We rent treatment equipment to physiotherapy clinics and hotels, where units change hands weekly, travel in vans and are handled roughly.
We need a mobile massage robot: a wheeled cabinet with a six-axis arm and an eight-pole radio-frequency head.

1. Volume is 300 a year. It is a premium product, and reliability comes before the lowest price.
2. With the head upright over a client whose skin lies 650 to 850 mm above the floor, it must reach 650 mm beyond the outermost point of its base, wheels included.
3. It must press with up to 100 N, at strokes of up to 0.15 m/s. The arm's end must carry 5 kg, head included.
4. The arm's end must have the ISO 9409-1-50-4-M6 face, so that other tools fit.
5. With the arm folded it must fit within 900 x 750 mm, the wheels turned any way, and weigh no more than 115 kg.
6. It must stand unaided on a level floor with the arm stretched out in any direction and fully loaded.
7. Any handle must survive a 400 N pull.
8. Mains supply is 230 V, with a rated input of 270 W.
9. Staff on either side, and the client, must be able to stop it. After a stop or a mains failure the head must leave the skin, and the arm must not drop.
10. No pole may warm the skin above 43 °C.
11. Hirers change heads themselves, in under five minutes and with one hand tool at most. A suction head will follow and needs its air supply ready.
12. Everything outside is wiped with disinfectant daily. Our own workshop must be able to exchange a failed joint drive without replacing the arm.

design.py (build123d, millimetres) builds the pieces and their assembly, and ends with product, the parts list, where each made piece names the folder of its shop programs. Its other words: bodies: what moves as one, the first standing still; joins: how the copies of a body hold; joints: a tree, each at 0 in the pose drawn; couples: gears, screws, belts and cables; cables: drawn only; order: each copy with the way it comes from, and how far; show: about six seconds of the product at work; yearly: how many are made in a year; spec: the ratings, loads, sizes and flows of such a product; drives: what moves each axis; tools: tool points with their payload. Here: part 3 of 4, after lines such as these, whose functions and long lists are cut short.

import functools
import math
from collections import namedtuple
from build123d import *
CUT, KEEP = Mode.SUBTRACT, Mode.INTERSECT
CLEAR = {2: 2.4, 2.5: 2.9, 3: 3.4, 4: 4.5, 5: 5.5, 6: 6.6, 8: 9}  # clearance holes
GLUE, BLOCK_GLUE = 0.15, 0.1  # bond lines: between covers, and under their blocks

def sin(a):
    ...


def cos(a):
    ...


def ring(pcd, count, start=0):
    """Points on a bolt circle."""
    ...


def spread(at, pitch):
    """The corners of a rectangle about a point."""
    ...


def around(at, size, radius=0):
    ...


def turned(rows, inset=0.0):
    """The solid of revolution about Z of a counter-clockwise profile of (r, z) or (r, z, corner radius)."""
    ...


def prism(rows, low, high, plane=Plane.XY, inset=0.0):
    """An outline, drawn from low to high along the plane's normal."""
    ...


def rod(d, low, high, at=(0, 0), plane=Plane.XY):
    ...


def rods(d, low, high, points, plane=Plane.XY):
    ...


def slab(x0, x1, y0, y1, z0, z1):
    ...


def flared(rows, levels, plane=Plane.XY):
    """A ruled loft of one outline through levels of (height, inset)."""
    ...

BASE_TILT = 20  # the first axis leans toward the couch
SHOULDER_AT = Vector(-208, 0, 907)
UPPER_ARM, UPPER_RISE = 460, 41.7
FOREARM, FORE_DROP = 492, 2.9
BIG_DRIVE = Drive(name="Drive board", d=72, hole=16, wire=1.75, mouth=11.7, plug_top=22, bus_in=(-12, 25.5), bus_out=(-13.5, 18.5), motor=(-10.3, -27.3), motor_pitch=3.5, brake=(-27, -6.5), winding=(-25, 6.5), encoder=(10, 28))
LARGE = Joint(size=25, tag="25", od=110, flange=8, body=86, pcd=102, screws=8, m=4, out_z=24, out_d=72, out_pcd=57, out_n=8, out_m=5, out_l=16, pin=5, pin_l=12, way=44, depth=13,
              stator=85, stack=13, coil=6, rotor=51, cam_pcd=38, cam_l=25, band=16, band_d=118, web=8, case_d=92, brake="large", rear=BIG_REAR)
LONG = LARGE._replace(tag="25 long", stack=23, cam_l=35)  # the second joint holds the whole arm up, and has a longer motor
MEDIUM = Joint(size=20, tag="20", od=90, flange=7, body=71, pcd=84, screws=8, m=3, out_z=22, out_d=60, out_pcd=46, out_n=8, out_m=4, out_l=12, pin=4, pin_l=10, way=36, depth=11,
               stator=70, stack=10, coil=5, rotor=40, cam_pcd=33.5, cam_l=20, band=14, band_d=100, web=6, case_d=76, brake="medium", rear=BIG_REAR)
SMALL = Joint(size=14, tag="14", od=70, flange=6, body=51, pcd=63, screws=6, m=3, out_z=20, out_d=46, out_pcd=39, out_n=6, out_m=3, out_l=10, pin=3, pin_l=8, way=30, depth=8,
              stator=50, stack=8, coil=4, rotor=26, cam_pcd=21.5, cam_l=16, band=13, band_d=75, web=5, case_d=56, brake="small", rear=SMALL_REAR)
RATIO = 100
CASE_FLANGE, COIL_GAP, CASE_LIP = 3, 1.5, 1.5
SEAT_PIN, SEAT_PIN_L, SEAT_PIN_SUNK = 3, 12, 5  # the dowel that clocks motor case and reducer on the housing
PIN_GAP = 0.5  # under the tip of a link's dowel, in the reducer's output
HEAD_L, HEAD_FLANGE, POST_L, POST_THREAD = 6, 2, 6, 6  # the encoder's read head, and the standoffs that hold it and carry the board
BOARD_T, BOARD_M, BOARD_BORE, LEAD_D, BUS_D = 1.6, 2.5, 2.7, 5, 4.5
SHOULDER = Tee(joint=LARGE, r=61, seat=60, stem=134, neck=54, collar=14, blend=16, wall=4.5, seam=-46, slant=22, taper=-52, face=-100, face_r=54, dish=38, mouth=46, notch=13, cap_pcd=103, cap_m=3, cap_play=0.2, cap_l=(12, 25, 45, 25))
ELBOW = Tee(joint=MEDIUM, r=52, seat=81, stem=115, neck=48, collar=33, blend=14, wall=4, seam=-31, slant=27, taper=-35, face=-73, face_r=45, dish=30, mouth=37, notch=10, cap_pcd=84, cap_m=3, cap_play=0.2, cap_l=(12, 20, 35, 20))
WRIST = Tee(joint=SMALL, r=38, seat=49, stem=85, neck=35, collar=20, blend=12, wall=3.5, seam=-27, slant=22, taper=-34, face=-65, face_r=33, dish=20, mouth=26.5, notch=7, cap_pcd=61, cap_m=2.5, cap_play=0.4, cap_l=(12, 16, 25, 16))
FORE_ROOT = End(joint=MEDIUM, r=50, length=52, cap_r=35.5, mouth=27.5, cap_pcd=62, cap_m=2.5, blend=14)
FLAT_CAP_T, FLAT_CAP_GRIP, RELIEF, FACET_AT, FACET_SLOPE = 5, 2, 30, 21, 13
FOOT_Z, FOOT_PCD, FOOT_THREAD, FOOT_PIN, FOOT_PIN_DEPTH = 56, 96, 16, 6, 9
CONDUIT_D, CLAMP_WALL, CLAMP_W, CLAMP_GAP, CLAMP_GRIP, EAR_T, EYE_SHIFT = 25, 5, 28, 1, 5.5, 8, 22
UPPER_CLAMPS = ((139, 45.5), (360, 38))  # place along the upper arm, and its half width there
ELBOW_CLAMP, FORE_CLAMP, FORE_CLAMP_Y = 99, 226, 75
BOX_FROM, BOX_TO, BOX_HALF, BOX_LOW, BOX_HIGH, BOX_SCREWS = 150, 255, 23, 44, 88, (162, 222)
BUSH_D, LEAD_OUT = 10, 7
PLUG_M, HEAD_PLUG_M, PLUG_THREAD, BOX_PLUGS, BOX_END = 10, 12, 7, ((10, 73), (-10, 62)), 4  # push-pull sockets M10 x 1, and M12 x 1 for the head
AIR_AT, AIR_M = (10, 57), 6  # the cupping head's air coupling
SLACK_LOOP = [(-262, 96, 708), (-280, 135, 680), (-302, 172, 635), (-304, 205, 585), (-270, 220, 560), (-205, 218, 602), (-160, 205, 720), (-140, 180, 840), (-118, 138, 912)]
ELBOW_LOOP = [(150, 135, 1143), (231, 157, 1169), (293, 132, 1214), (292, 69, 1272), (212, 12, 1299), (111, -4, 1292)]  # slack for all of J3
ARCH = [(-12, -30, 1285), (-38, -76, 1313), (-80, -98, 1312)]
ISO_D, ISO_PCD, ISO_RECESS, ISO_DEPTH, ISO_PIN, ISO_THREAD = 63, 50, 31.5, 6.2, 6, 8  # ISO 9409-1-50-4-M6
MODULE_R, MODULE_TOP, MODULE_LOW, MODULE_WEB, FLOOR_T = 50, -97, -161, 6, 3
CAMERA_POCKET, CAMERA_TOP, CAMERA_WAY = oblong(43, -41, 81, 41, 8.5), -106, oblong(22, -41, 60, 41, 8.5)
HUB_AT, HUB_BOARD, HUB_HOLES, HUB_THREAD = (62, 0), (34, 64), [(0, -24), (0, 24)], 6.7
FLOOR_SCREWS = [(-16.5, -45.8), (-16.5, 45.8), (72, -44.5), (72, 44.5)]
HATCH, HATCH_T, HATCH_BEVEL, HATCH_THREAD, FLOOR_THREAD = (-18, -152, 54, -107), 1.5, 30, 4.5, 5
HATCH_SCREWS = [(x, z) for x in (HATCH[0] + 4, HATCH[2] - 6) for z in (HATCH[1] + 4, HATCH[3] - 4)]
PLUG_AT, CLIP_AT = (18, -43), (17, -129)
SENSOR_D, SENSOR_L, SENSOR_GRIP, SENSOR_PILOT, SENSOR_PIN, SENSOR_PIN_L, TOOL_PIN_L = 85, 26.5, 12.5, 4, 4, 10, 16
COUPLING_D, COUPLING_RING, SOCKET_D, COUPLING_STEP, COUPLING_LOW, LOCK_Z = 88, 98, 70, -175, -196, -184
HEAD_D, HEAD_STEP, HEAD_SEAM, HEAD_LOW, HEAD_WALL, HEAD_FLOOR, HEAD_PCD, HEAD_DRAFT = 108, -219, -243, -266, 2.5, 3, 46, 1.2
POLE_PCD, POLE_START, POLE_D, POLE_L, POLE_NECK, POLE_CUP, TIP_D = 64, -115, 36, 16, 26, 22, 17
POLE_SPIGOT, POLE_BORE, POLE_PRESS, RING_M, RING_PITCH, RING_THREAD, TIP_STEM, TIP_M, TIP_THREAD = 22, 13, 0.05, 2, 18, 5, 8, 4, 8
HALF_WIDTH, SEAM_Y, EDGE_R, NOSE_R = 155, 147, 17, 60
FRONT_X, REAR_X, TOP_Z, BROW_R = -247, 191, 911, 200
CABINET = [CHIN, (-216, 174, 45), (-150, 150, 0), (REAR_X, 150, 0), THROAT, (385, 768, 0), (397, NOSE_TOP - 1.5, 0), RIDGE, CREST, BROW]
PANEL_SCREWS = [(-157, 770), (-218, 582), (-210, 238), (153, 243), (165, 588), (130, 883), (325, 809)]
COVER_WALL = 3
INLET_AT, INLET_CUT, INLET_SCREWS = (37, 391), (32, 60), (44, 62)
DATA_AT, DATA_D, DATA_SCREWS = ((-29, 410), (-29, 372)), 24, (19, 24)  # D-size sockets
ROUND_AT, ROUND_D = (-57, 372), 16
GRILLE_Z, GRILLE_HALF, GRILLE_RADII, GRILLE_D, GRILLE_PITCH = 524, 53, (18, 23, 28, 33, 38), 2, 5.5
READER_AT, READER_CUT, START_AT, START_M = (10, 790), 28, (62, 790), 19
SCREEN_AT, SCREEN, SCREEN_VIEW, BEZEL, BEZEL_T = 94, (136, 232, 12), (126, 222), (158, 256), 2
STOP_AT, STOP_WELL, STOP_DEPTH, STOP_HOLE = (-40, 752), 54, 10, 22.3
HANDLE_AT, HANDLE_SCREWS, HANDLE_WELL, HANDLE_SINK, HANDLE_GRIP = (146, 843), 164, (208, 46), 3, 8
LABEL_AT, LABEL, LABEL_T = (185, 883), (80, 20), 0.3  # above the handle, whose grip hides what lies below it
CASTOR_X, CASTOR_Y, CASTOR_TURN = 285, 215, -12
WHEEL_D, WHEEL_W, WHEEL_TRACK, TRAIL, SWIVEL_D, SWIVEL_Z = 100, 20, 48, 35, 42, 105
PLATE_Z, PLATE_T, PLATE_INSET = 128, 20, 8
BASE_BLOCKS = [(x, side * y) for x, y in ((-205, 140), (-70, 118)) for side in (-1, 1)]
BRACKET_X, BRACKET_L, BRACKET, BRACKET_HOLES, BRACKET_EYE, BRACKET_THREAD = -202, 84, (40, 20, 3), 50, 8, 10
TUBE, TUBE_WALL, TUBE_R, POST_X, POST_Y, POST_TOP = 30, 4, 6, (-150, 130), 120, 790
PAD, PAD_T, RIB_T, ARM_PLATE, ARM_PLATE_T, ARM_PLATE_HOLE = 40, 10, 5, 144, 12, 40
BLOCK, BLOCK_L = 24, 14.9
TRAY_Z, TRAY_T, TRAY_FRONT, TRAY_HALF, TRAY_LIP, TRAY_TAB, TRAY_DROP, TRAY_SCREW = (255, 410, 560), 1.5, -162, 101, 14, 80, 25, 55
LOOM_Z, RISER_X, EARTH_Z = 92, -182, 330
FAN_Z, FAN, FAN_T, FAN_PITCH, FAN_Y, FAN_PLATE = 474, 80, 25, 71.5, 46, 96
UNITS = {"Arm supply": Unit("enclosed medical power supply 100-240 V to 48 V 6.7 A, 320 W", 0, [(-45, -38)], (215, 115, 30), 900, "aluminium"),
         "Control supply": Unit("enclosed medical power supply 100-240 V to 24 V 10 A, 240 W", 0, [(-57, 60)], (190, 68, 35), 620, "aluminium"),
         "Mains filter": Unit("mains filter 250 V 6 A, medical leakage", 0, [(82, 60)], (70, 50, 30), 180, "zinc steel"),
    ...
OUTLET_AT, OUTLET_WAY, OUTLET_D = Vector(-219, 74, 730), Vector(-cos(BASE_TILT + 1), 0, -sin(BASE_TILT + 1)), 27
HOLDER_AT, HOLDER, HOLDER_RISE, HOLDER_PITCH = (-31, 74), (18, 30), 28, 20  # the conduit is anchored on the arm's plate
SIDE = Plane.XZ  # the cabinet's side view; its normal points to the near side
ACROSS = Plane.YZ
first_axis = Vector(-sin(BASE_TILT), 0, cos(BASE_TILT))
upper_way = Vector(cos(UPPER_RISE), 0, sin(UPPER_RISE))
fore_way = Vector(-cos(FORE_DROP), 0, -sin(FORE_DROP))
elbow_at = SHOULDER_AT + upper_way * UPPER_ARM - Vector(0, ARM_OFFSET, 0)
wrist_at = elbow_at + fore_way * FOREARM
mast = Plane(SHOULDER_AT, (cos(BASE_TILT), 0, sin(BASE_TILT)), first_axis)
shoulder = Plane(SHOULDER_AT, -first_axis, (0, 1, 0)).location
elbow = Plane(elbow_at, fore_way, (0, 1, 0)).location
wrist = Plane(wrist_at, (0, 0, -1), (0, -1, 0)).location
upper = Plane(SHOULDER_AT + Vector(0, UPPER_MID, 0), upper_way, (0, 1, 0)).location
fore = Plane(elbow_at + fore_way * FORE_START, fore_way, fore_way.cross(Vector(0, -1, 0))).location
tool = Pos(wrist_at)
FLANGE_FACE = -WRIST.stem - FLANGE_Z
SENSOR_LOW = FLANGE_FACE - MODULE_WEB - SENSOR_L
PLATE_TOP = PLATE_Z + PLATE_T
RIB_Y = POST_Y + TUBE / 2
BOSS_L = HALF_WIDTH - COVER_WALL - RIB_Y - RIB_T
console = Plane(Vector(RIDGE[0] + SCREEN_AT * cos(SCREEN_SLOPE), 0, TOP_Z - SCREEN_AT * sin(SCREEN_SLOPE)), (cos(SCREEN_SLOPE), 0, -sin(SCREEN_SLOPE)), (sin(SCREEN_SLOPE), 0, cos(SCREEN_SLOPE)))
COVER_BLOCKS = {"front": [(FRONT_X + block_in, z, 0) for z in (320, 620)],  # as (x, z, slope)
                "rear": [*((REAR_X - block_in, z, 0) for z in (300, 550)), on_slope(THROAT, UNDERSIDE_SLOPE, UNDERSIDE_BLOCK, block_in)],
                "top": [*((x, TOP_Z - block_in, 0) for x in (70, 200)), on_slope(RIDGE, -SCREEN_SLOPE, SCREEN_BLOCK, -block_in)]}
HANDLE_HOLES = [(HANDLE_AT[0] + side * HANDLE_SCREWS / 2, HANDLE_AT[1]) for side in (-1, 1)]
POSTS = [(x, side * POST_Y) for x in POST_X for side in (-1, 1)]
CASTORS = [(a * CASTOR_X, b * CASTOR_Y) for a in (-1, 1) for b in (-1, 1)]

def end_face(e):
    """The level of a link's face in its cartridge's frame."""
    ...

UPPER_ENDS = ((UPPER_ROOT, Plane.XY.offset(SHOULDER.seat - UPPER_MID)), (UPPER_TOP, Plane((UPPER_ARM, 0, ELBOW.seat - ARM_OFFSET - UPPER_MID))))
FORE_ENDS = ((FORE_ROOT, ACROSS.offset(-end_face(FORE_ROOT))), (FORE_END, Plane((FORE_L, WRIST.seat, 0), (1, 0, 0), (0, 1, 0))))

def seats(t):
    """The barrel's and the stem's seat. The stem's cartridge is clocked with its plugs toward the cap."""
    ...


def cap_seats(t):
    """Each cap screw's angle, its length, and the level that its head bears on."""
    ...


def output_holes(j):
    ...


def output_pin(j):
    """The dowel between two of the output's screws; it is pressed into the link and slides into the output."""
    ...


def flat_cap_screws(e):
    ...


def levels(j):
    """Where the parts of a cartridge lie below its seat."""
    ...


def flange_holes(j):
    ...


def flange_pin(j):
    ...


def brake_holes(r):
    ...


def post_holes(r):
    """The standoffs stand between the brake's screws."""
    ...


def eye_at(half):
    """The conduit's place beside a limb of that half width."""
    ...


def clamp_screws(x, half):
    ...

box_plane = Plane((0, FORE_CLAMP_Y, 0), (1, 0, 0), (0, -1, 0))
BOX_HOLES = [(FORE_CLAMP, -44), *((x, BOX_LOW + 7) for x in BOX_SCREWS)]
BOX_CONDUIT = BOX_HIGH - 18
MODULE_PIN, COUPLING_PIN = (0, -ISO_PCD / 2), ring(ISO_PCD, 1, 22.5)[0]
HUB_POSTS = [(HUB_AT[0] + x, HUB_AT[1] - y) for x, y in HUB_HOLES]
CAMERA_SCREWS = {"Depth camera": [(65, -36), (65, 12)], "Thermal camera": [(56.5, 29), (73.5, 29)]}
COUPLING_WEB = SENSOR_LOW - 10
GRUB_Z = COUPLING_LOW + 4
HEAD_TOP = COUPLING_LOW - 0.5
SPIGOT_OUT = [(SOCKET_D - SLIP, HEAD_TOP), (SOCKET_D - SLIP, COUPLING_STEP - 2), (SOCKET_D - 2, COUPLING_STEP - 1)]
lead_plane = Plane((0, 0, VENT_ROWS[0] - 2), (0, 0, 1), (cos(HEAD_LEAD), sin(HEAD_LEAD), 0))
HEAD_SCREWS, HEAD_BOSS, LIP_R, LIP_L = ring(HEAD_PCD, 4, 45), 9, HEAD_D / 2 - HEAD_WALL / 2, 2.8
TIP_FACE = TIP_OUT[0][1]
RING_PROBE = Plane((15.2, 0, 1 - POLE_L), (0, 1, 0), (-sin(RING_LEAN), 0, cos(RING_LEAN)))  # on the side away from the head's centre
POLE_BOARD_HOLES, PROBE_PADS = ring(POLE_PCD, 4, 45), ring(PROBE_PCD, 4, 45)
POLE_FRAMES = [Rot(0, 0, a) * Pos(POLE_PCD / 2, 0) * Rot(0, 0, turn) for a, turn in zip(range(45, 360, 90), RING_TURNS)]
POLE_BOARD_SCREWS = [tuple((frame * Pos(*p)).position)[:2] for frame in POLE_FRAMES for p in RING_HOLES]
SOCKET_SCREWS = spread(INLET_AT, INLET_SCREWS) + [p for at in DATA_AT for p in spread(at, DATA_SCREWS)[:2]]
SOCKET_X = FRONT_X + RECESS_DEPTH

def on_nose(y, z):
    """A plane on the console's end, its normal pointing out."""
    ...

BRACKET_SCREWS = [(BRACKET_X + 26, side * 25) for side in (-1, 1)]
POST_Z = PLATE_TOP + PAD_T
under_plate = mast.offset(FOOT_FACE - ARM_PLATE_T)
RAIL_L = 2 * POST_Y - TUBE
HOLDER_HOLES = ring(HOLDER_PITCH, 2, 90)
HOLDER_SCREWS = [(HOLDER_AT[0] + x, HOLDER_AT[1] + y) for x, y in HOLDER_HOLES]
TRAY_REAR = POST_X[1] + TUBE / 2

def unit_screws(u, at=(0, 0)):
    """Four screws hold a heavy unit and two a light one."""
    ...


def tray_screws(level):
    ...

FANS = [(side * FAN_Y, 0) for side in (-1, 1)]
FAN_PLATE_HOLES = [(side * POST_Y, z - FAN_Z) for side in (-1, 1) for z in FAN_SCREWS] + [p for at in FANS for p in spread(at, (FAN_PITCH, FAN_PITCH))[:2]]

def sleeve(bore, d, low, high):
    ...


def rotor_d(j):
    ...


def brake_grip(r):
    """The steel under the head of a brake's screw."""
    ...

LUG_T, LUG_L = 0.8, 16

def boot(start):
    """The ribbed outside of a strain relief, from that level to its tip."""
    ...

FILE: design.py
def make_bush():
    """Moulded onto the head's lead; z = 0 on the wall, behind which its barb springs out."""
    r, back = BUSH_D / 2, -HEAD_WALL - 0.4
    with BuildPart() as bush:
        add(turned([(LEAD_OUT / 2 + 0.1, back - 2), (r - 0.3, back - 2), (r + 0.8, back - 0.3), (r + 0.8, back), (r, back), (r, 0), *boot(0)]))
    return bush.part


def make_lead_socket(m=PLUG_M):
    """z = 0 on the wall."""
    with BuildPart() as socket_:
        add(turned([(LEAD_OUT / 2 + 0.1, -PLUG_THREAD), (m / 2, -PLUG_THREAD), (m / 2, 0), (m / 2 + 1.8, 0), (m / 2 + 1.8, 1.5), (LEAD_OUT / 2 + 0.1, 1.5)]))
    return socket_.part


def make_lead_plug():
    with BuildPart() as plug:
        add(turned([(LEAD_OUT / 2 + 0.1, 1.5), *boot(1.5)]))
    return plug.part


def make_metal_plug():
    return make_lead_plug()


def make_socket_nut(m=PLUG_M):
    return sleeve(m, m + 3, -BOX_END - 2.5, -BOX_END)


def make_air_coupling():
    """z = 0 on the wall, its tail for the tube behind it."""
    with BuildPart() as coupling:
        add(turned([(1, -14), (1.5, -14), (1.5, -8), (AIR_M / 2, -8), (AIR_M / 2, 0), (4, 0), (4, 0.8), (1.8, 0.8), (1.8, -6), (1, -6)]))
    return coupling.part


def make_air_nut():
    with BuildPart() as nut:
        add(prism(ring(8 / cos(30), 6), -BOX_END - 2.5, -BOX_END))
        Hole(AIR_M / 2)
    return nut.part


def make_conduit_fitting():
    """A holder whose ribs lock in the conduit's grooves, its cover shut; z = 0 on the arm's plate. The ribs are left out"""
    length, half = HOLDER[0], HOLDER[1] / 2
    with BuildPart() as holder:
        add(prism([(-half, 0), (half, 0), (half, HOLDER_RISE + half, half - 1), (-half, HOLDER_RISE + half, half - 1)], -length / 2, length / 2, ACROSS))
        add([rod(CONDUIT_D + 0.5, -length, length, (0, HOLDER_RISE), ACROSS), *rods(4, 0, 10, HOLDER_HOLES)], mode=CUT)
    return holder.part


def make_cable_clip():
    with BuildPart() as clip:
        add([prism(around((0, 0), (14, 12), 2), 0, 1.5), rod(LEAD_OUT + 3, -4, 4, (0, 5.5), SIDE)])
        add([rod(LEAD_OUT + 0.2, -4, 4, (0, 5.5), SIDE), slab(-2, 2, -4, 4, 6, 12)], mode=CUT)
    return clip.part


# A castor: z = 0 on the floor, the wheels trail toward +x
AXLE = Plane((TRAIL, 0, WHEEL_D / 2), (1, 0, 0), (0, 1, 0))
WHEEL_IN, WHEEL_OUT, HUB_D = (WHEEL_TRACK - WHEEL_W) / 2, (WHEEL_TRACK + WHEEL_W) / 2, 80

def make_castor_stem():
    with BuildPart() as stem:
        add(turned([(0, 72), (8, 72), (8, SWIVEL_Z + 0.1), (SWIVEL_D / 2 - 1, SWIVEL_Z + 0.1), (SWIVEL_D / 2, SWIVEL_Z + 1), (SWIVEL_D / 2, PLATE_Z), (6, PLATE_Z), (6, PLATE_Z + 18), (0, PLATE_Z + 18)]))
    return stem.part


@functools.cache
def make_castor_fork():
    r = SWIVEL_D / 2
    with BuildPart() as fork:
        add(turned([(0, 46), (r, 46, 9), (r, SWIVEL_Z - 1), (r - 1, SWIVEL_Z), (0, SWIVEL_Z)]))
        add(prism([(0, 48), (TRAIL + 10, 32, 14), (TRAIL + 44, 76, 10), (TRAIL + 24, 97, 20), (0, 100)], 1 - WHEEL_IN, WHEEL_IN - 1, SIDE))
        add([rod(WHEEL_D + 4, WHEEL_IN - 0.2, 40, plane=AXLE), rod(WHEEL_D + 4, -40, 0.2 - WHEEL_IN, plane=AXLE), rod(10.1, -40, 40, plane=AXLE), rod(16.1, 71.8, SWIVEL_Z)], mode=CUT)
    return fork.part


def make_castor_wheels():
    tyre = [(WHEEL_D / 2, WHEEL_IN, 5), (WHEEL_D / 2, WHEEL_OUT, 7), (HUB_D / 2, WHEEL_OUT), (HUB_D / 2, WHEEL_OUT - 2), (0, WHEEL_OUT - 2)]
    with BuildPart() as wheels:
        add(AXLE.location * turned([(r, -z, *round_) for r, z, *round_ in tyre[::-1]] + [(5, -WHEEL_IN), (5, WHEEL_IN)] + tyre))
    return wheels.part


def make_castor_hub():
    with BuildPart() as hub:
        add(turned([(0, -2), (HUB_D / 2 - 0.1, -2), (HUB_D / 2 - 0.1, 0.2), (HUB_D / 2 - 9, 1.6, 40), (0, 1.6)]))
    return hub.part


def make_castor_pedal():
    x = TRAIL + 30
    with BuildPart() as pedal:
        add(prism([(x - 4, 70), (x + 16, 73, 8), (x + 44, 63, 1), (x + 46, 67, 1), (x + 26, 85, 14), (x - 4, 79)], 1.5 - WHEEL_IN, WHEEL_IN - 1.5, SIDE))
        add(make_castor_fork(), mode=CUT)
    return pedal.part


# Panel parts: z = 0 on the panel's face, their bodies toward +z
FLANGE_T = 2.5


def make_inlet():
    with BuildPart() as inlet:  # IEC 60320 C14, with fuse drawer and switch
        add([prism(around((0, 0), (56, 76), 4), -FLANGE_T, 0), prism(around((0, 0), (INLET_CUT[0] - 0.6, INLET_CUT[1] - 0.6), 3.2), -5, 30)])
        add([prism([(-12.2, -27), (12.2, -27), (12.2, -15), (7.5, -10.5), (-7.5, -10.5), (-12.2, -15)], -5, 12), slab(-11, 11, 8, 27, -5, 0), slab(-11, 11, -6, 2, -5, -4.5)], mode=CUT)
        add([slab(x - 1, x + 1, y - 2, y + 2, -3, 12) for x, y in ((-7, -21), (7, -21), (0, -17))])
        add(rods(3.2, -FLANGE_T, 0, spread((0, 0), INLET_SCREWS)), mode=CUT)
    return inlet.part


def make_rocker():
    with BuildPart() as rocker:
        add(prism([(8.2, 0), (8.2, -6), (17.5, -7), (26.8, -11), (26.8, 0)], -10.8, 10.8, ACROSS))
    return rocker.part


def data_socket(mouth):
    with BuildPart() as plug:  # D size
        add([prism(around((0, 0), (26, 31), 3.5), -FLANGE_T, 0), rod(DATA_D - 0.4, -FLANGE_T - 1, 24)])
        add([prism(around((0, 0), mouth), -4, 8), *rods(3.2, -FLANGE_T, 0, spread((0, 0), DATA_SCREWS)[:2])], mode=CUT)
    return plug.part


def make_usb_socket():
    return data_socket((13.2, 5.8))


def make_network_socket():
    return data_socket((12, 10))


def make_round_socket():
    with BuildPart() as plug:
        add(turned([(0, -3), (6.5, -3), (6.5, -12), (8, -12), (8, -2), (9.5, -2), (9.5, 0), (ROUND_D / 2, 0), (ROUND_D / 2, 10), (0, 10)]))
        add(rods(1.5, -10, -3, ring(7, 4)))
    return plug.part


def make_round_nut():
    with BuildPart() as nut:
        add(prism(ring(19 / cos(30), 6), COVER_WALL, COVER_WALL + 3))
        Hole(ROUND_D / 2)
    return nut.part


def make_speaker():
    rim = around((0, 0), (2 * (GRILLE_HALF + GRILLE_RADII[-1]) + 16, 2 * GRILLE_RADII[-1] + 16), GRILLE_RADII[-1] + 7)
    with BuildPart() as speaker:
        add([flared(rim, [(0, 0), (4, 0), (20, 24)]), rod(40, 20, 34)])
        add(flared(rim, [(0, 5), (3, 5), (16, 28)]), mode=CUT)
    return speaker.part


def make_screen():
    with BuildPart() as screen:
        add(prism(around((0, 0), SCREEN[:2], 4), -SCREEN[2], 0))
    return screen.part


def make_code_reader():
    lean = math.degrees(math.atan2(CABINET[6][0] - CABINET[5][0], CABINET[6][1] - CABINET[5][1]))
    face = Plane((0, 0, 0), (0, 1, 0), (cos(lean), 0, -sin(lean)))
    with BuildPart() as reader:
        add(prism(around((0, 0), (READER_CUT - 1, READER_CUT - 1), 3), -26, 10, ACROSS))
        split(bisect_by=face.offset(1), keep=Keep.BOTTOM)
        add(prism(around((0, 0), (38, 38), 5), 0.02, 2, face))
        add(prism(around((0, 0), (22, 22), 3), 1, 2, face), mode=CUT)
    return reader.part


def make_start_button():
    """z = 0 on the cover's face."""
    with BuildPart() as button:
        add(turned([(0, -30), (8, -30), (8, -12), (START_M / 2, -12), (START_M / 2, 0), (11, 0), (11, 0.8), (10, 1.8), (7.6, 1.8), (7.6, 1), (7, 1), (7, 1.8), (0, 1.8)]))
    return button.part


def make_start_nut():
    with BuildPart() as nut:
        add(prism(ring(22 / cos(30), 6), -COVER_WALL - 3, -COVER_WALL))
        Hole(START_M / 2)
    return nut.part


def make_stop_body():
    """z = 0 on the floor of its well, the button toward +z."""
    with BuildPart() as body:
        add(turned([(0, -40), (10, -40), (10, -14), (11, -14), (11, 0), (22.5, 0), (22.5, 1), (15, 1.5), (14, 8), (0, 8)]))
    return body.part


def make_stop_button():
    with BuildPart() as button:
        add(turned([(0, 8), (11.5, 8), (11.5, 15), (15, 16), (15, 26, 4), (0, 27)]))
    return button.part


def make_stop_nut():
    return sleeve(22, 30, -COVER_WALL - 5, -COVER_WALL)


def make_fan():
    with BuildPart() as fan:
        add(prism(around((0, 0), (FAN, FAN), 4), 0, FAN_T))
        add([rod(FAN - 4, 0, FAN_T), *rods(4, 0, FAN_T, spread((0, 0), (FAN_PITCH, FAN_PITCH)))], mode=CUT)
        add([rod(32, 2, FAN_T), *(Rot(0, 0, a) * slab(0, FAN / 2 - 1, -1.5, 1.5, FAN_T - 2, FAN_T) for a in range(0, 360, 90))])
        add([Rot(0, 0, 360 * k / 7) * Pos(0, 0, 11) * Rot(45, 0, 0) * slab(12, 35, -9, 9, -0.6, 0.6) for k in range(7)])
    return fan.part


def make_unit(name):
    """A boxed unit with a terminal ledge toward the front and slots in its lid; z = 0 on its tray."""
    length, width, high = UNITS[name].size
    front, half = -length / 2, width / 2
    with BuildPart() as box:
        add(prism(around((0, 0), (length, width), 2), 0, high))
        add(slab(front, front + 12, 4 - half, half - 4, high - 12, high), mode=CUT)
        add([slab(at, at + 4, 8 - half, half - 8, high - 1.5, high) for at in range(round(front + 22), round(front + length - 10), 14)], mode=CUT)
        add(rods(4, 0, 8, unit_screws(UNITS[name])), mode=CUT)
    return box.part


def make_panel_boss():
    return sleeve(CLEAR[3], 12, 0, BOSS_L)


def make_handle_boss():
    return sleeve(CLEAR[5], 16, 0, BOSS_L - HANDLE_SINK)


def make_brake_label():
    """z = 0 on the panel's face."""
    with BuildPart() as sticker:
        add(prism(around((0, 0), LABEL, 3), 0, LABEL_T))
    return sticker.part


# ---- Where each copy stands, what it moves with, what holds it, and the order of assembly
PLACES, BODIES, JOINS, JOINTS, COUPLES, DRIVES, ORDER = {}, {"cart": []}, [], [], [], [], []
X, Y, Z = Vector(1, 0, 0), Vector(0, 1, 0), Vector(0, 0, 1)
# Cap screws are class 12.9. All screws that go into metal are set with thread-locking compound.
STANDARDS = {"Cap screw": "ISO4762 M", "Button screw": "ISO7380 M", "Countersunk screw": "ISO10642 M", "Grub screw": "ISO4026 M", "Tapping screw": "TAPPING "}
FASTENERS, CARTRIDGES, OUTPUTS = {}, {}, {}


def put(piece, place=Location(), body="cart"):
    """Notes one more copy of a piece, and gives its name."""
    PLACES.setdefault(piece, []).append(place.location if isinstance(place, Plane) else place)
    BODIES.setdefault(body, []).append(f"{piece}-{len(PLACES[piece])}")
    return BODIES[body][-1]


def copies(piece, shape):
    return [place * shape for place in PLACES[piece]]


def screws(kind, m, length, frame, points, z, way=1, body="cart", white=False):
    name = f"{'White ' + kind.lower() if white else kind} {'M' * (kind != 'Tapping screw')}{m}x{length}"
    FASTENERS[name] = {"bought": f"{STANDARDS[kind]}{m}x{length}", **({"finish": "white paint"} if white else {"finish": "zinc steel" if kind == "Cap screw" else "stainless steel"})}
    return fasteners(name, frame, points, z, way, body)


def fasteners(piece, frame, points, z, way=1, body="cart"):
    """Copies at points of a frame, bearing on its level z, with their heads toward way along its z."""
    frame = frame.location if isinstance(frame, Plane) else frame
    return [put(piece, frame * Pos(x, y, z) * Rot(90 - 90 * way, 0, 0), body) for x, y in points]


def dowel(d, length, place, pressed_in, body):
    FASTENERS[f"Dowel {d}x{length}"] = {"bought": f"ISO2338 {d}x{length}"}
    pin = put(f"Dowel {d}x{length}", place, body)
    join("press", pressed_in, pin)
    return pin


def join(how, first, *others):
    JOINS.extend([first, other, how] for other in others)


def step(names, way=None, travel=40):
    names = [names] if isinstance(names, str) else names
    return {"put": names, "from": [round(v, 6) for v in way], "travel": travel} if way else {"put": names}


def group(name, *steps):
    ORDER.append({"group": name, "steps": list(steps)})
    return "@" + name


def axis(frame):
    return Plane(frame).z_dir


def spot(frame, *point):
    return (frame * Pos(*point)).position


def cartridge(name, j, seat, link_x, body, link_body):
    """Builds a joint's cartridge aside, and gives the steps that fit it into its housing."""
    z, r, out, spin = levels(j), j.rear, axis(seat), f"{name} rotor"
    CARTRIDGES[name] = j, seat, body, link_body
    linked = OUTPUTS[name] = Plane(seat.position, link_x, out).location
    reducer = [put(f"Reducer {j.size} housing", seat, body), put(f"Reducer {j.size} output", linked, link_body), put(f"Reducer {j.size} wave generator", seat, spin)]
    shaft, rotor = put(f"Rotor shaft {j.tag}", seat, spin), put(f"Motor {j.tag} rotor", seat, spin)
    case, stator = put(f"Motor case {j.tag}", seat, body), put(f"Motor {j.tag} stator", seat, body)
    at_bearing, at_rear, at_brake = (seat * Pos(0, 0, level) for level in (z.bearing, z.rear, z.brake))
    bearing = [put(f"Bearing {r.bearing_name} outer ring", at_bearing, body), put(f"Bearing {r.bearing_name} inner ring", at_bearing, spin)]
    brake = [put(f"Brake {j.brake} body", at_rear, body), put(f"Brake {j.brake} disc", at_rear, spin)]
    head, motor_ring, output_ring = put(f"Encoder {r.name} head", at_brake, body), put(f"Encoder {r.name} motor ring", at_brake, spin), put(f"Encoder {r.name} output ring", at_brake, link_body)
    tube, board = put(f"Centre tube {j.tag}", seat, link_body), put(r.board.name, board_frame(name), body)
    seal_, cover = put(f"Seal {j.size}", seat, body), put(f"{'Bright' if name in ('J4', 'J6') else 'White'} band {j.size}", seat, body)
    grommet = put("Lead sleeve", at_rear * Pos(-r.lead_r, 0), body)
    # Bearing and motor ring are pressed on before the centre tube goes in, with a tubular anvil on the wave generator, through the output's bore
    # Both encoder rings are pressed to a shoulder and come off with a puller; brake, bearing, case and shaft then follow
    join("glue", shaft, rotor)
    join("press", shaft, bearing[1], motor_ring)
    join("glue", case, stator)
    join("press", case, grommet)
    # The band is pressed on. The case's pilot is only tapped on, and the housing's screws hold it; the seal is stretched on
    join("press", reducer[0], case, seal_, cover)
    join("glue", tube, reducer[1])
    join("press", tube, output_ring)
    wound, spun = group(f"{name} stator", step(case), step(stator, out, 50), step(grommet, -out, 10)), group(f"{name} rotor", step(shaft), step(rotor, -out, 50))
    whole = group(f"{name} cartridge", step(reducer), step(spun, -out, 20), step(screws("Cap screw", r.cam_m, j.cam_l, seat, ring(j.cam_pcd, 4), z.stack_low, -1, spin), -out, 45), step(wound, -out, 85), step(bearing, -out, 30),
                  step(brake, -out, 25), step(screws("Cap screw", r.brake_m, r.brake_screw, seat, brake_holes(r), z.rear - brake_grip(r), -1, body), -out, 25),
                  step(motor_ring, -out, 10), step(tube, out, 110), step(output_ring, -out, 10), step(head, -out, 15), step(fasteners("Standoff", seat, post_holes(r), z.brake - HEAD_FLANGE, -1, body), -out, 15),
                  step(board, -out, 10), step(screws("Button screw", BOARD_M, 5, seat, post_holes(r), z.board - BOARD_T, -1, body), -out, 10))
    clock = dowel(SEAT_PIN, SEAT_PIN_L, seat * Pos(*flange_pin(j), -SEAT_PIN_SUNK), f"{body.capitalize()} housing-1", body)
    fixing = screws("Cap screw", j.m, 4 * j.m + 4, seat, flange_holes(j), CASE_FLANGE + j.flange, 1, body)
    at_web = linked, output_holes(j), j.out_z + j.web, 1, link_body
    into_link = screws("Cap screw", j.out_m, j.out_l, *at_web) if name in ("J1", "J6") else fasteners(f"Washer screw M{j.out_m}x{j.out_l}", *at_web)  # the cast links take washers
    JOINTS.append({"name": spin, "type": "hinge", "on": body, "moves": spin, "at": list(seat.position), "axis": list(out)})
    sense = 1 if name in ("J2", "J4", "J6") else -1
    COUPLES.append({"follows": spin, "drive": name, "ratio": -RATIO * sense, "between": [reducer[2], reducer[1 if sense > 0 else 0]], "unit": True})
    DRIVES.append({"joint": name, "by": [stator, rotor], "rated": TORQUES[j.size][0], "peak": TORQUES[j.size][1], "speed": 180, "brake": True})
    return [step(clock, out, 15), step(whole, out, 110), step(fixing, out, 30), step(seal_, out, 20), step(cover, out, 30)], step(into_link, out, 60), out


def link_dowel(name, link_):
    """The step that presses a joint's dowel into its link, before the link goes onto the reducer."""
    j, seat, _, link_body = CARTRIDGES[name]
    place = OUTPUTS[name] * Pos(*output_pin(j), j.out_z - j.pin_l / 2 + PIN_GAP)
    return step(dowel(j.pin, j.pin_l, place, link_, link_body), -axis(seat), 15)


def board_frame(name):
    j, seat, _, _ = CARTRIDGES[name]
    return seat * Pos(0, 0, levels(j).board) * Rot(180, 0, 0)


# N m, rated at 120 degrees a second and peak, of the high-torque reducers. Size 25 bears a mean of 140, with its rated life up to 30 degrees a second, the pace of a treatment.
# J2 holds 75 with this tool at full reach and 108 with the full payload; its motor gives 180 for good, and the others 105, 56 and 19.
TORQUES = {25: (87, 204), 20: (52, 107), 14: (10, 36)}
BRAKES = {"large": (2, 5), "medium": (1, 4), "small": (0.3, 2)}  # N m at the motor, and W; each slips just under its reducer's peak
SHOULDER_NOW = 90 + BASE_TILT - UPPER_RISE
ELBOW_NOW, WRIST_NOW = 180 + FORE_DROP - UPPER_RISE, 90 - FORE_DROP


def axis_joint(name, on, moves, at, way, low, high):
    JOINTS.append({"name": name, "type": "hinge", "on": on, "moves": moves, "at": list(at), "axis": list(way), "range": [round(low, 1), round(high, 1)]})


def capped(t, name, frame, body):
    out = -axis(frame)
    cover = put(f"{name} cap", frame, body)
    fixing = [s for (_, length, z), at in zip(cap_seats(t), ring(t.cap_pcd, 4)) for s in screws("Cap screw", t.cap_m, length, frame, [at], z, -1, body)]
    return [step(cover, out, 60), step(fixing, out, 80)]


def flat_capped(piece, end, frame, body):
    e, seat = end
    top = frame * seat.location * Pos(0, 0, end_face(e) + e.length)
    cover = put(piece, top * Rot(0, 0, 180 * (e is FORE_ROOT)), body)
    return [step(cover, axis(top), 8), step(screws("Button screw", e.cap_m, 6, top, flat_cap_screws(e), FLAT_CAP_GRIP, 1, body), axis(top), 12)]


def place_arm():
    axis_joint("J1", "cart", "shoulder", SHOULDER_AT, -first_axis, -175, 175)
    axis_joint("J2", "shoulder", "upper arm", SHOULDER_AT, Y, -135 - SHOULDER_NOW, 135 - SHOULDER_NOW)
    axis_joint("J3", "upper arm", "elbow", elbow_at, Y, ELBOW_NOW - 170, ELBOW_NOW + 140)
    axis_joint("J4", "elbow", "forearm", elbow_at, fore_way, -175, 175)
    axis_joint("J5", "forearm", "wrist", wrist_at, -Y, -175 - WRIST_NOW, 175 - WRIST_NOW)
    axis_joint("J6", "wrist", "tool", wrist_at, -Z, -175, 175)
    seat2, seat1, seat3, seat4, seat5, seat6 = (frame * seat.location for t, frame in ((SHOULDER, shoulder), (ELBOW, elbow), (WRIST, wrist)) for seat in seats(t))
    fore_y = Plane(fore).y_dir
    j1, j2 = cartridge("J1", LARGE, seat1, mast.x_dir, "shoulder", "cart"), cartridge("J2", LONG, seat2, upper_way, "shoulder", "upper arm")
    j3, j4 = cartridge("J3", MEDIUM, seat3, upper_way, "elbow", "upper arm"), cartridge("J4", MEDIUM, seat4, fore_y, "elbow", "forearm")
    j5, j6 = cartridge("J5", SMALL, seat5, fore_way, "wrist", "forearm"), cartridge("J6", SMALL, seat6, X, "wrist", "tool")
    first = group("shoulder", step(put("Shoulder housing", shoulder, "shoulder")), *j1[0], *j2[0])
    second = group("elbow", step(put("Elbow housing", elbow, "elbow")), *j4[0], *j3[0])
    third = group("wrist", step(put("Wrist housing", wrist, "wrist")), *j6[0], *j5[0])
    foot, upper_arm, forearm, flange = put("Foot", OUTPUTS["J1"]), put("Upper arm", upper, "upper arm"), put("Forearm", fore, "forearm"), put("Tool flange", OUTPUTS["J6"], "tool")
    pin = put("Tool dowel", tool * Pos(*MODULE_PIN, FLANGE_FACE + 5.5 - TOOL_PIN_L), "tool")  # it reaches through the module into the force sensor
    join("press", flange, pin)
    foot = group("foot", step(foot), link_dowel("J1", foot))
    upper_arm = group("upper arm", step(upper_arm), link_dowel("J2", upper_arm), link_dowel("J3", upper_arm))
    forearm = group("forearm", step(forearm), link_dowel("J4", forearm), link_dowel("J5", forearm))
    flange = group("tool flange", step(flange), step(pin, -Z, 10), link_dowel("J6", flange))
    return group("arm", step(first), step(foot, j1[2]), j1[1],
                 step(upper_arm, Y), j2[1], step(second, -Y), j3[1], step(forearm, fore_way), j4[1], step(third, Y, 20), j5[1],
                 step(flange, -Z), j6[1],
                 *capped(SHOULDER, "Shoulder", shoulder, "shoulder"), *capped(ELBOW, "Elbow", elbow, "elbow"), *capped(WRIST, "Wrist", wrist, "wrist"),
                 *flat_capped("Root cap", UPPER_ENDS[0], upper, "upper arm"), *flat_capped("Top cap", UPPER_ENDS[1], upper, "upper arm"),
                 *flat_capped("Forearm cap", FORE_ENDS[0], fore, "forearm"), *flat_capped("Forearm cap", FORE_ENDS[1], fore, "forearm"))


BOX_SOCKETS = [fore * ACROSS.location * Pos(FORE_CLAMP_Y + dy, z, BOX_TO) for dy, z in (*BOX_PLUGS, AIR_AT)]


def place_clamps():
    steps = []
    for name, frame, holes, body, limb in (("Lower clamp", upper, clamp_screws(*UPPER_CLAMPS[0]), "upper arm", "Upper arm-1"), ("Upper clamp", upper, clamp_screws(*UPPER_CLAMPS[1]), "upper arm", "Upper arm-1"),
                                           ("Elbow clamp", elbow, clamp_screws(ELBOW_CLAMP, MEDIUM.band_d / 2), "elbow", "Elbow housing-1"), ("Box", fore, BOX_HOLES, "forearm", "Forearm-1")):
        parting = frame * box_plane.location if name == "Box" else frame
        halves = [put(f"{name} near", frame, body), put(f"{name} far", frame, body)]
        join("clamp", limb, *halves)
        if name == "Box":
            air = [step(put("Air coupling", BOX_SOCKETS[2], body), fore_way, 20), step(put("Air nut", BOX_SOCKETS[2], body), -fore_way, 12)]
            connectors = ("Lead socket", "Lead plug", "Socket nut"), ("Head socket", "Metal plug", "Head socket nut")
            halves = [group(f"box {side}", step(half), step([put(socket_, place, body), put(plug, place, body)], fore_way, 15), step(put(nut, place, body), -fore_way, 10), *more)
                      for side, half, (socket_, plug, nut), place, more in zip(("near", "far"), halves, connectors, BOX_SOCKETS, (air, []))]
        near, far = halves
        steps += [{"put": [far], "path": [[0, 54, 0], [0, 0, 200]]} if body == "elbow" else step(far, Y, 25), step(near, -Y, 25), step(screws("Tapping screw", 2.9, 13, parting, holes, -CLAMP_GRIP, -1, body), -Y, 35)]
    return steps


hub_frame = Pos(*HUB_AT, CAMERA_TOP - POST_L) * Rot(180, 0, 0)
pole_frame = Pos(0, 0, HEAD_LOW) * Rot(0, 0, POLE_START - 45)


def place_head(on, fix):
    """The lead is soldered and plugged to the board before the shells close."""
    top, bottom, relief = on("Head top"), on("Head bottom"), on("Bush", lead_plane.offset(COUPLING_D / 2).location)
    join("glue", top, bottom)  # the head is bonded shut, and is changed as a whole
    join("snap", top, relief)
    poles, probes, leaning, face = [], [], [], HEAD_FLOOR + BOARD_T
    for k, frame in enumerate(POLE_FRAMES, 1):
        ring_, sleeve_, tip = (on(piece, pole_frame * frame) for piece in ("Ring pole", "Pole sleeve", "Centre pole"))
        probes.append(on("Skin probe", pole_frame * frame * Pos(0, 0, TIP_FACE)))
        join("press", sleeve_, ring_, tip)
        join("glue", tip, probes[-1])
        seat = pole_frame * frame * RING_PROBE.location
        outer = on("Skin probe", seat)
        join("glue", ring_, outer)
        leaning.append(step(outer, -axis(seat), 10))
        poles.append(step(group(f"pole {k}", step(ring_), step(sleeve_, -Z, 25), step(tip, -Z, 25), step(on("Pole gasket", pole_frame * frame), Z, 10)), -Z, 10))
    return group("head", step(bottom), step(on("Pole board", pole_frame * Pos(0, 0, HEAD_FLOOR)), Z, 30), *poles, step(fix("Cap screw", RING_M, 6, POLE_BOARD_SCREWS, face, 1, pole_frame), Z, 30),
                 step(fasteners("Vented screw", tool * pole_frame, POLE_BOARD_HOLES, face, 1, "tool"), Z, 30), step(probes, -Z, 10), *leaning,
                 step(group("head top", step(top), step(relief, lead_plane.z_dir, 10)), Z, 15), step(on("Head spigot"), Z, 10), step(fix("Tapping screw", 2.9, 9.5, HEAD_SCREWS, HEAD_TOP + 3, 1), Z, 30))


def place_tool():
    on = lambda piece, place=Location(): put(piece, tool * place, "tool")
    fix = lambda kind, m, length, points, z, way=-1, frame=Location(): screws(kind, m, length, tool * frame, points, z, way, "tool")
    floor_z, side = MODULE_LOW - FLOOR_T, SIDE.location
    module, gland = on("Module"), [on(piece, Pos(*PLUG_AT, MODULE_TOP)) for piece in ("Lead socket", "Lead plug")]
    hatch, clip = on("Hatch", side * Pos(0, 0, MODULE_R)), on("Cable clip", side * Pos(*CLIP_AT, MODULE_R + 2 * HATCH_T))
    join("glue", hatch, clip)
    boxed = group("module", step(module), step(fasteners("Standoff", tool, HUB_POSTS, CAMERA_TOP, -1, "tool"), -Z, 65), step(on("Hub board", hub_frame), -Z, 55), step(fix("Button screw", BOARD_M, 5, HUB_HOLES, BOARD_T, 1, hub_frame), -Z, 55),
                  step(gland, Z, 10), step(hatch, -Y, 10), step(fix("Button screw", 2.5, 5, HATCH_SCREWS, MODULE_R + HATCH_T, 1, side), -Y, 12), step(clip, -Y, 10))
    floor = group("cameras", step(on("Module floor")), step([on(name, Pos(0, 0, MODULE_LOW)) for name in CAMERA_SCREWS], Z, 10), step(fix("Button screw", 2.5, 6, sum(CAMERA_SCREWS.values(), []), floor_z), -Z, 12))
    coupling = on("Coupling")
    coupling = group("coupling", step(coupling), step(dowel(SENSOR_PIN, SENSOR_PIN_L, tool * Pos(*COUPLING_PIN, SENSOR_LOW - SENSOR_PIN_L / 2), coupling, "tool"), Z, 10))
    return [step(boxed, -Z, 35), step(on("Force sensor", Pos(0, 0, SENSOR_LOW)), -Z, 45), step(fix("Cap screw", 6, 25, ring(ISO_PCD, 4, 45), SENSOR_LOW + SENSOR_L - SENSOR_GRIP), -Z, 55),
            step(floor, -Z, 30), step(fix("Button screw", 2.5, 6, FLOOR_SCREWS, floor_z), -Z, 12), step(coupling, -Z, 25), step(fix("Cap screw", 6, 16, ring(ISO_PCD, 4), COUPLING_WEB), -Z, 55),
            step(place_head(on, fix), -Z, 25), step(on("Lock pin", side * Pos(0, LOCK_Z, COUPLING_D / 2)), -Y, 20), step(fix("Grub screw", 3, 8, [(0, GRUB_Z)], SPIGOT_OUT[0][0] / 2 + 8, 1, side), -Y, 15)]


def place_base():
    plate = put("Base plate", Pos(0, 0, PLATE_Z))
    steps = [step(plate)]
    for k, (x, y) in enumerate(CASTORS, 1):
        at, fork, wheel = Pos(x, y) * Rot(0, 0, CASTOR_TURN), f"castor {k}", f"wheel {k}"
        hubs = [put("Castor hub", at * AXLE.location * Rot(turn, 0, 0) * Pos(0, 0, WHEEL_OUT), wheel) for turn in (0, 180)]
        steps.append(step([put("Castor stem", at), put("Castor fork", at, fork), put("Castor pedal", at, fork), put("Castor wheels", at, wheel), *hubs], -Z, 25))
        JOINTS.append({"name": f"swivel {k}", "type": "hinge", "on": "cart", "moves": fork, "at": [x, y, SWIVEL_Z], "axis": [0, 0, 1]})
        JOINTS.append({"name": wheel, "type": "hinge", "on": fork, "moves": wheel, "at": list((at * AXLE.location).position), "axis": list(axis(at * AXLE.location))})
    cover, blocks = put("Base cover"), [put("Cover block", Pos(x, y, PLATE_TOP)) for x, y in BASE_BLOCKS]
    join("glue", cover, *blocks)
    return steps + [step(put("Bracket", Plane((BRACKET_X, 0, PLATE_Z), X, Y)), -Z, 20), step(screws("Button screw", 5, 10, Location(), BRACKET_SCREWS, PLATE_Z - BRACKET[2], -1), -Z, 20),
                    step(group("base cover", step(cover), step(blocks, -Z, 45)), Z, 60), step(screws("Tapping screw", 2.9, 32, Location(), BASE_BLOCKS, PLATE_Z, -1), -Z, 40)]


holder_frame = under_plate.location * Pos(*HOLDER_AT, ARM_PLATE_T)


def place_frame():
    pads = [put("Post pad", Pos(x, y, PLATE_TOP)) for x, y in POSTS]
    posts = [put("Front post" if x < 0 else "Rear post", Pos(x, y, POST_Z)) for x, y in POSTS]
    rail = lambda x, z: put("Rail", Plane((x, -RAIL_L / 2, z - TUBE / 2), X, Y))
    rails = [rail(POST_X[0], z) for z in TRAY_Z], [rail(POST_X[1], z) for z in (*TRAY_Z, POST_TOP - 5)]
    ribs, plate = [put("Side rib", SIDE.offset(y)) for y in (RIB_Y, -RIB_Y - RIB_T)], put("Arm plate", under_plate)
    for k, (pad, post) in enumerate(zip(pads, posts)):  # MIG fillets
        join("weld", post, pad, ribs[k % 2], *rails[k // 2])
    join("weld", plate, *posts[:2], *ribs)
    ladders = [group(name, step(posts[2 * k]), step(rails[k], Y), step(posts[2 * k + 1], Y), step(pads[2 * k:2 * k + 2], -Z)) for k, name in enumerate(("front ladder", "rear ladder"))]
    frame = group("frame", step(ribs[0]), step(ladders[0], Y), step(ladders[1], Y), step(plate, first_axis), step(ribs[1], Y))
    dowels = [put("Dowel", under_plate.location * Pos(x, y)) for x, y in ring(FOOT_PCD, 2)]
    join("press", plate, *dowels)
    stud = Plane((POST_X[0] - TUBE / 2, POST_Y, EARTH_Z), Z, -X)
    earth = [step(put(piece, stud.offset(k * LUG_T)), -X, 15) for k, piece in enumerate(("Lock washer", "Earth lug", "Earth screw"))]
    holder = [step(put("Conduit fitting", holder_frame), first_axis, 10), step(screws("Cap screw", 4, 20, under_plate, HOLDER_SCREWS, 0, -1), -first_axis, 25)]
    return [step(frame, Z, 90), step(screws("Cap screw", 8, 30, Location(), POSTS, PLATE_Z, -1), -Z), step(dowels, first_axis, 25), *holder, *earth]


SIDES = ((SIDE.location, 1), (Plane((0, 0, 0), -X, Y).location, -1))  # each side's frame, and the sense of its x

def covered(name, way, cover, *steps, blocks_from):
    """A cover with its bonded blocks and what it carries, screwed to both side ribs."""
    # The blocks are bonded with the cover held to its seams on its own frame, which takes up the scatter of the welding
    holes = [(frame, [(sense * x, z) for x, z, _ in COVER_BLOCKS[name]]) for frame, sense in SIDES]
    blocks = [put("Cover block", frame * Pos(sense * x, z, RIB_Y - BLOCK_L) * Rot(0, 0, sense * slope)) for frame, sense in SIDES for x, z, slope in COVER_BLOCKS[name]]
    join("glue", cover, *blocks)
    whole = group(f"{name} cover", step(cover), step(blocks, blocks_from, 30), *steps)
    return [step(whole, way, 130), *(step(screws("Tapping screw", 2.9, 13, frame, points, RIB_Y + RIB_T), axis(frame), 20) for frame, points in holes)]


def place_front_and_top():
    floor = ACROSS.offset(SOCKET_X).location
    front, speaker = put("Front cover"), put("Speaker", ACROSS.location * Pos(0, GRILLE_Z, FRONT_X + COVER_WALL + GLUE))
    join("glue", front, speaker)
    steps = covered("front", -X, front, step(speaker, X, 20), step([put(piece, floor * Pos(*INLET_AT)) for piece in ("Inlet", "Rocker")], -X, 50),
                    step([put(piece, floor * Pos(*at)) for piece, at in zip(("USB socket", "Network socket"), DATA_AT)], -X), step(screws("Button screw", 3, 10, floor, SOCKET_SCREWS, -FLANGE_T, -1), -X, 25),
                    step([put("Lock nut", floor * Pos(*p, COVER_WALL)) for p in SOCKET_SCREWS], X, 35),
                    step(put("Round socket", floor * Pos(*ROUND_AT)), -X, 30), step(put("Round nut", floor * Pos(*ROUND_AT)), X, 30), blocks_from=X)
    top, bezel, screen = put("Top cover"), put("Bezel", console.offset(GLUE)), put("Screen", console)
    join("glue", bezel, top, screen)
    steps += covered("top", Z, top, step(group("screen", step(bezel), step(screen, -console.z_dir, 10)), Z, 30), blocks_from=-Z)
    decks = put("Rear deck"), put("Front deck")
    join("glue", top, decks[0])
    join("glue", front, decks[1])
    return steps + [step(decks[0], first_axis, 60), step(decks[1], Vector(-cos(35), 0, sin(35)), 60)]


def place_electrics():
    steps = []
    for level, (piece, z) in enumerate(zip(("Supply tray", "Control tray", "Computer tray"), TRAY_Z)):
        units = [put(name, Pos(*at, z + TRAY_T)) for name, u in UNITS.items() if u.tray == level for at in u.places]
        loaded = group(piece.lower(), step(put(piece, Pos(0, 0, z))), step(units, Z, 20), step(screws("Button screw", 4, 8, Location(), tray_screws(level), z, -1), -Z, 15))
        steps += [{"put": [loaded], "path": [[0, 0, 5], [360, 0, 0]]}, step(screws("Button screw", 4, 8, ACROSS, [(side * TRAY_SCREW, z - TUBE / 2) for side in (-1, 1)], TRAY_REAR + TRAY_T), X, 15)]
    wall = ACROSS.location * Pos(0, FAN_Z, TRAY_REAR)
    fans = group("fans", step(put("Fan plate", wall)), step([put("Fan", wall * Pos(*at, TRAY_T)) for at in FANS], X, 10), step(screws("Button screw", 4, 10, wall, FAN_PLATE_HOLES[4:], 0, -1), -X, 15))
    return steps + [step(fans, X, 60), step(screws("Button screw", 4, 8, wall, FAN_PLATE_HOLES[:4], TRAY_T), X, 15)]


def place_rear_and_sides():
    rear, reader, start = put("Rear cover"), put("Code reader", Pos(on_nose(*READER_AT).origin)), on_nose(*START_AT)
    join("glue", rear, reader)
    steps = covered("rear", X, rear, step(reader, X), step(put("Start button", start), start.z_dir), step(put("Start nut", start), -start.z_dir, 30), blocks_from=-X)
    for name, (frame, sense) in zip(("Near", "Far"), SIDES):
        out, flip = axis(frame), lambda points: [(sense * x, z) for x, z in points]
        panel, stop = put(f"{name} panel", frame), frame * Pos(sense * STOP_AT[0], STOP_AT[1], HALF_WIDTH - STOP_DEPTH)
        bosses = [put(piece, frame * Pos(*p, RIB_Y + RIB_T)) for piece, points in (("Panel boss", PANEL_SCREWS), ("Handle boss", HANDLE_HOLES)) for p in flip(points)]
        sticker = put("Brake label", frame * Pos(sense * LABEL_AT[0], LABEL_AT[1], HALF_WIDTH))
        join("glue", panel, *bosses, sticker)
        whole = group(f"{name.lower()} panel", step(panel), step(bosses, -out, 15), step([put("Stop body", stop), put("Stop button", stop)], out, 60), step(put("Stop nut", stop), -out, 45), step(sticker, out, 10))
        feet = HALF_WIDTH - HANDLE_SINK
        steps += [step(whole, out, 60), step(screws("Countersunk screw", 3, 20, frame, flip(PANEL_SCREWS), HALF_WIDTH - 0.04, white=True), out, 25),
                  step(put("Handle", frame * Pos(sense * HANDLE_AT[0], HANDLE_AT[1], feet) * Rot(90, 0, 0)), out, 15), step(screws("Button screw", 5, 25, frame, flip(HANDLE_HOLES), feet + HANDLE_GRIP), out, 45)]
    return steps


MAIN = [*place_base(), *place_frame(), *place_front_and_top(), step(place_arm(), first_axis, 140), step(screws("Cap screw", 8, 25, under_plate, ring(FOOT_PCD, 4, 45), 0, -1), -first_axis, 35),
        *place_electrics(), *place_rear_and_sides(), *place_tool(), *place_clamps()]


# ---- Cables
def along(body, frame, *points):
    """Points of a cable's way, given in a frame."""
    frame = frame.location if isinstance(frame, Plane) else frame
    return [[body, [round(v, 2) for v in spot(frame, *p)]] for p in points]


def free(body, *points):
    return along(body, Location(), *points)


def cable(d, finish, *runs):
    return {"d": d, "finish": finish, "through": [point for run in runs for point in run]}


def on_board(name, *points):
    """Points in the frame of a joint's drive board."""
    return along(CARTRIDGES[name][2], board_frame(name), *points)


def plugged(name, plug):
    drive = CARTRIDGES[name][0].rear.board
    return on_board(name, *((*getattr(drive, plug), z) for z in (drive.plug_top + 4, drive.plug_top, drive.mouth)))


def through_joint(name, plug):
    """From a joint's link through its centre tube, where it twists, to a plug on its board."""
    j, seat, _, link_body = CARTRIDGES[name]
    (x, y), top = getattr(j.rear.board, plug), j.rear.board.plug_top
    tube = along(link_body, seat, (0, 0, j.out_z + j.web), (0, 0, j.out_z - 6))
    return tube + on_board(name, (0, 0, -8), (0, 0, 3), (-4, 0, 12), (x - 4, 0.25 * y, top), (x - 4, 0.7 * y, top + 5)) + plugged(name, plug)


def joint_leads(name):
    """Three phases, the winding's thermistor and two leads from the brake, through the board's notch; the encoders' flat lead round its edge."""
    j, seat, body, _ = CARTRIDGES[name]
    z, drive, x, leads = levels(j), j.rear.board, -j.rear.lead_r, []
    coil, top = min(x, -rotor_d(j) / 2 - 2), drive.plug_top
    from_coil = lambda u, v: along(body, seat, (coil, 2 * v, z.stack_low - j.coil + 1), (x + u, v, z.floor), (x + u, v, z.rear)) + on_board(name, (x + u, -v, -4), (x + u, -v, 4))
    for k, ((u, v), colour) in enumerate(zip(ring(1.2 * drive.wire, 3, 120), ("red", "white", "black"))):
        pin = drive.motor[0] + drive.motor_pitch * (k - 1), drive.motor[1]
        leads.append(cable(drive.wire, f"{colour} rubber", from_coil(u, v), on_board(name, (x + u + 1, pin[1] / 3 - v, top - 4), ((x + 2 * pin[0]) / 3, 0.85 * pin[1] - v, top + 4), (*pin, top), (*pin, drive.mouth))))
    if drive.winding:
        leads.append(cable(0.8, "yellow rubber", from_coil(-1.6, 0), on_board(name, (x, 3, 11), (*drive.winding, 8))))
    for side in (-1, 1):
        leads.append(cable(0.8, "blue rubber", along(body, seat, (x + 2.4, side, z.brake + 3), (x + 2.1, 1.6 * side, z.brake)),
                           on_board(name, (x + 2, -1.6 * side, -4), (x + 2, -1.6 * side, 4), (x + 3, -2 - side, 11), (drive.brake[0], drive.brake[1] - side / 2, 7.5))))
    rim = lambda r, level: (*(v * r / math.hypot(*drive.encoder) for v in drive.encoder), level)
    high = 8 if drive is BIG_DRIVE else 3.2
    return leads + [cable(0.3, "white plastic", on_board(name, rim(j.rear.shaft / 2 + 7.5, -4), rim(drive.d / 2 - 2, -2), rim(drive.d / 2 + 0.6, 0.8), rim(drive.d / 2 - 2, high), (*drive.encoder, high)))]


def terminal(name, dy, k=0):
    """Up from a unit's terminal ledge to the level of the loom."""
    u = UNITS[name]
    x, y, z = u.places[k][0] - u.size[0] / 2 + 6, u.places[k][1] + dy, TRAY_Z[u.tray] + TRAY_T
    return [(x, y, z + u.size[2] - 12), (x, y, z + u.size[2] + 2), (x - 4, y, z + LOOM_Z - 12)]


def loom(d, finish, start, end, *between):
    """A wire in the cabinet; from tray to tray it passes the riser behind the front cover."""
    (x0, y0, z0), (x1, y1, z1) = start[-1], end[-1]
    if not between and abs(z0 - z1) > 40:
        way = math.copysign(1, z1 - z0)
        between = [*([(-150, y0, z0 + 14)] if x0 > -135 else []), (RISER_X, y0, z0 + 12 + 14 * way), (RISER_X, y1, z1 + 12 - 14 * way), *([(-150, y1, z1 + 14)] if x1 > -135 else [])]
    return cable(d, finish, free("cart", *start, *(between or [((x0 + x1) / 2, (y0 + y1) / 2, z0 + 16)]), *end[::-1]))


def twin(d, start, end, *between):
    """A red and a black wire side by side."""
    beside = lambda points, side: [(x, y + side * (d / 2 + 0.1), z) for x, y, z in points]
    return [loom(d, finish, beside(start, side), beside(end, side), *beside(between, side)) for side, finish in ((-1, "red rubber"), (1, "black rubber"))]


def behind_socket(at, depth, dy=0):
    return [(SOCKET_X + depth, at[0] + dy, at[1]), (SOCKET_X + depth + 10, at[0] + dy, at[1])]


def conduit_way():
    """From its holder and the deck's outlet, through the eyes of three clamps, into the box on the forearm."""
    eye = lambda body, frame, x, half: along(body, frame, *((x + side * (CLAMP_W / 2 + 2), *eye_at(half)) for side in (-1, 1)))
    return [*along("cart", holder_frame, (HOLDER[0] / 2 + 3, 0, HOLDER_RISE)), *free("cart", *(OUTLET_AT + OUTLET_WAY * out for out in (-16, 14)), *SLACK_LOOP), *eye("upper arm", upper, *UPPER_CLAMPS[0]), *eye("upper arm", upper, *UPPER_CLAMPS[1]),
            *free("upper arm", *ELBOW_LOOP[:2]), *free("elbow", *ELBOW_LOOP[2:]), *eye("elbow", elbow, ELBOW_CLAMP, MEDIUM.band_d / 2), *free("elbow", ARCH[0]), *free("forearm", *ARCH[1:]),
            *along("forearm", fore, *((BOX_FROM + dx, FORE_CLAMP_Y, BOX_CONDUIT) for dx in (-8, 12)))]


def up_the_conduit(wire, socket_, depth=PLUG_THREAD):
    """A lead of the cabinet that runs on to the back of a socket in the box."""
    return {**wire, "through": wire["through"][::-1] + conduit_way()[1:] + along("forearm", BOX_SOCKETS[socket_], (0, 0, -45), (0, 0, -depth))}
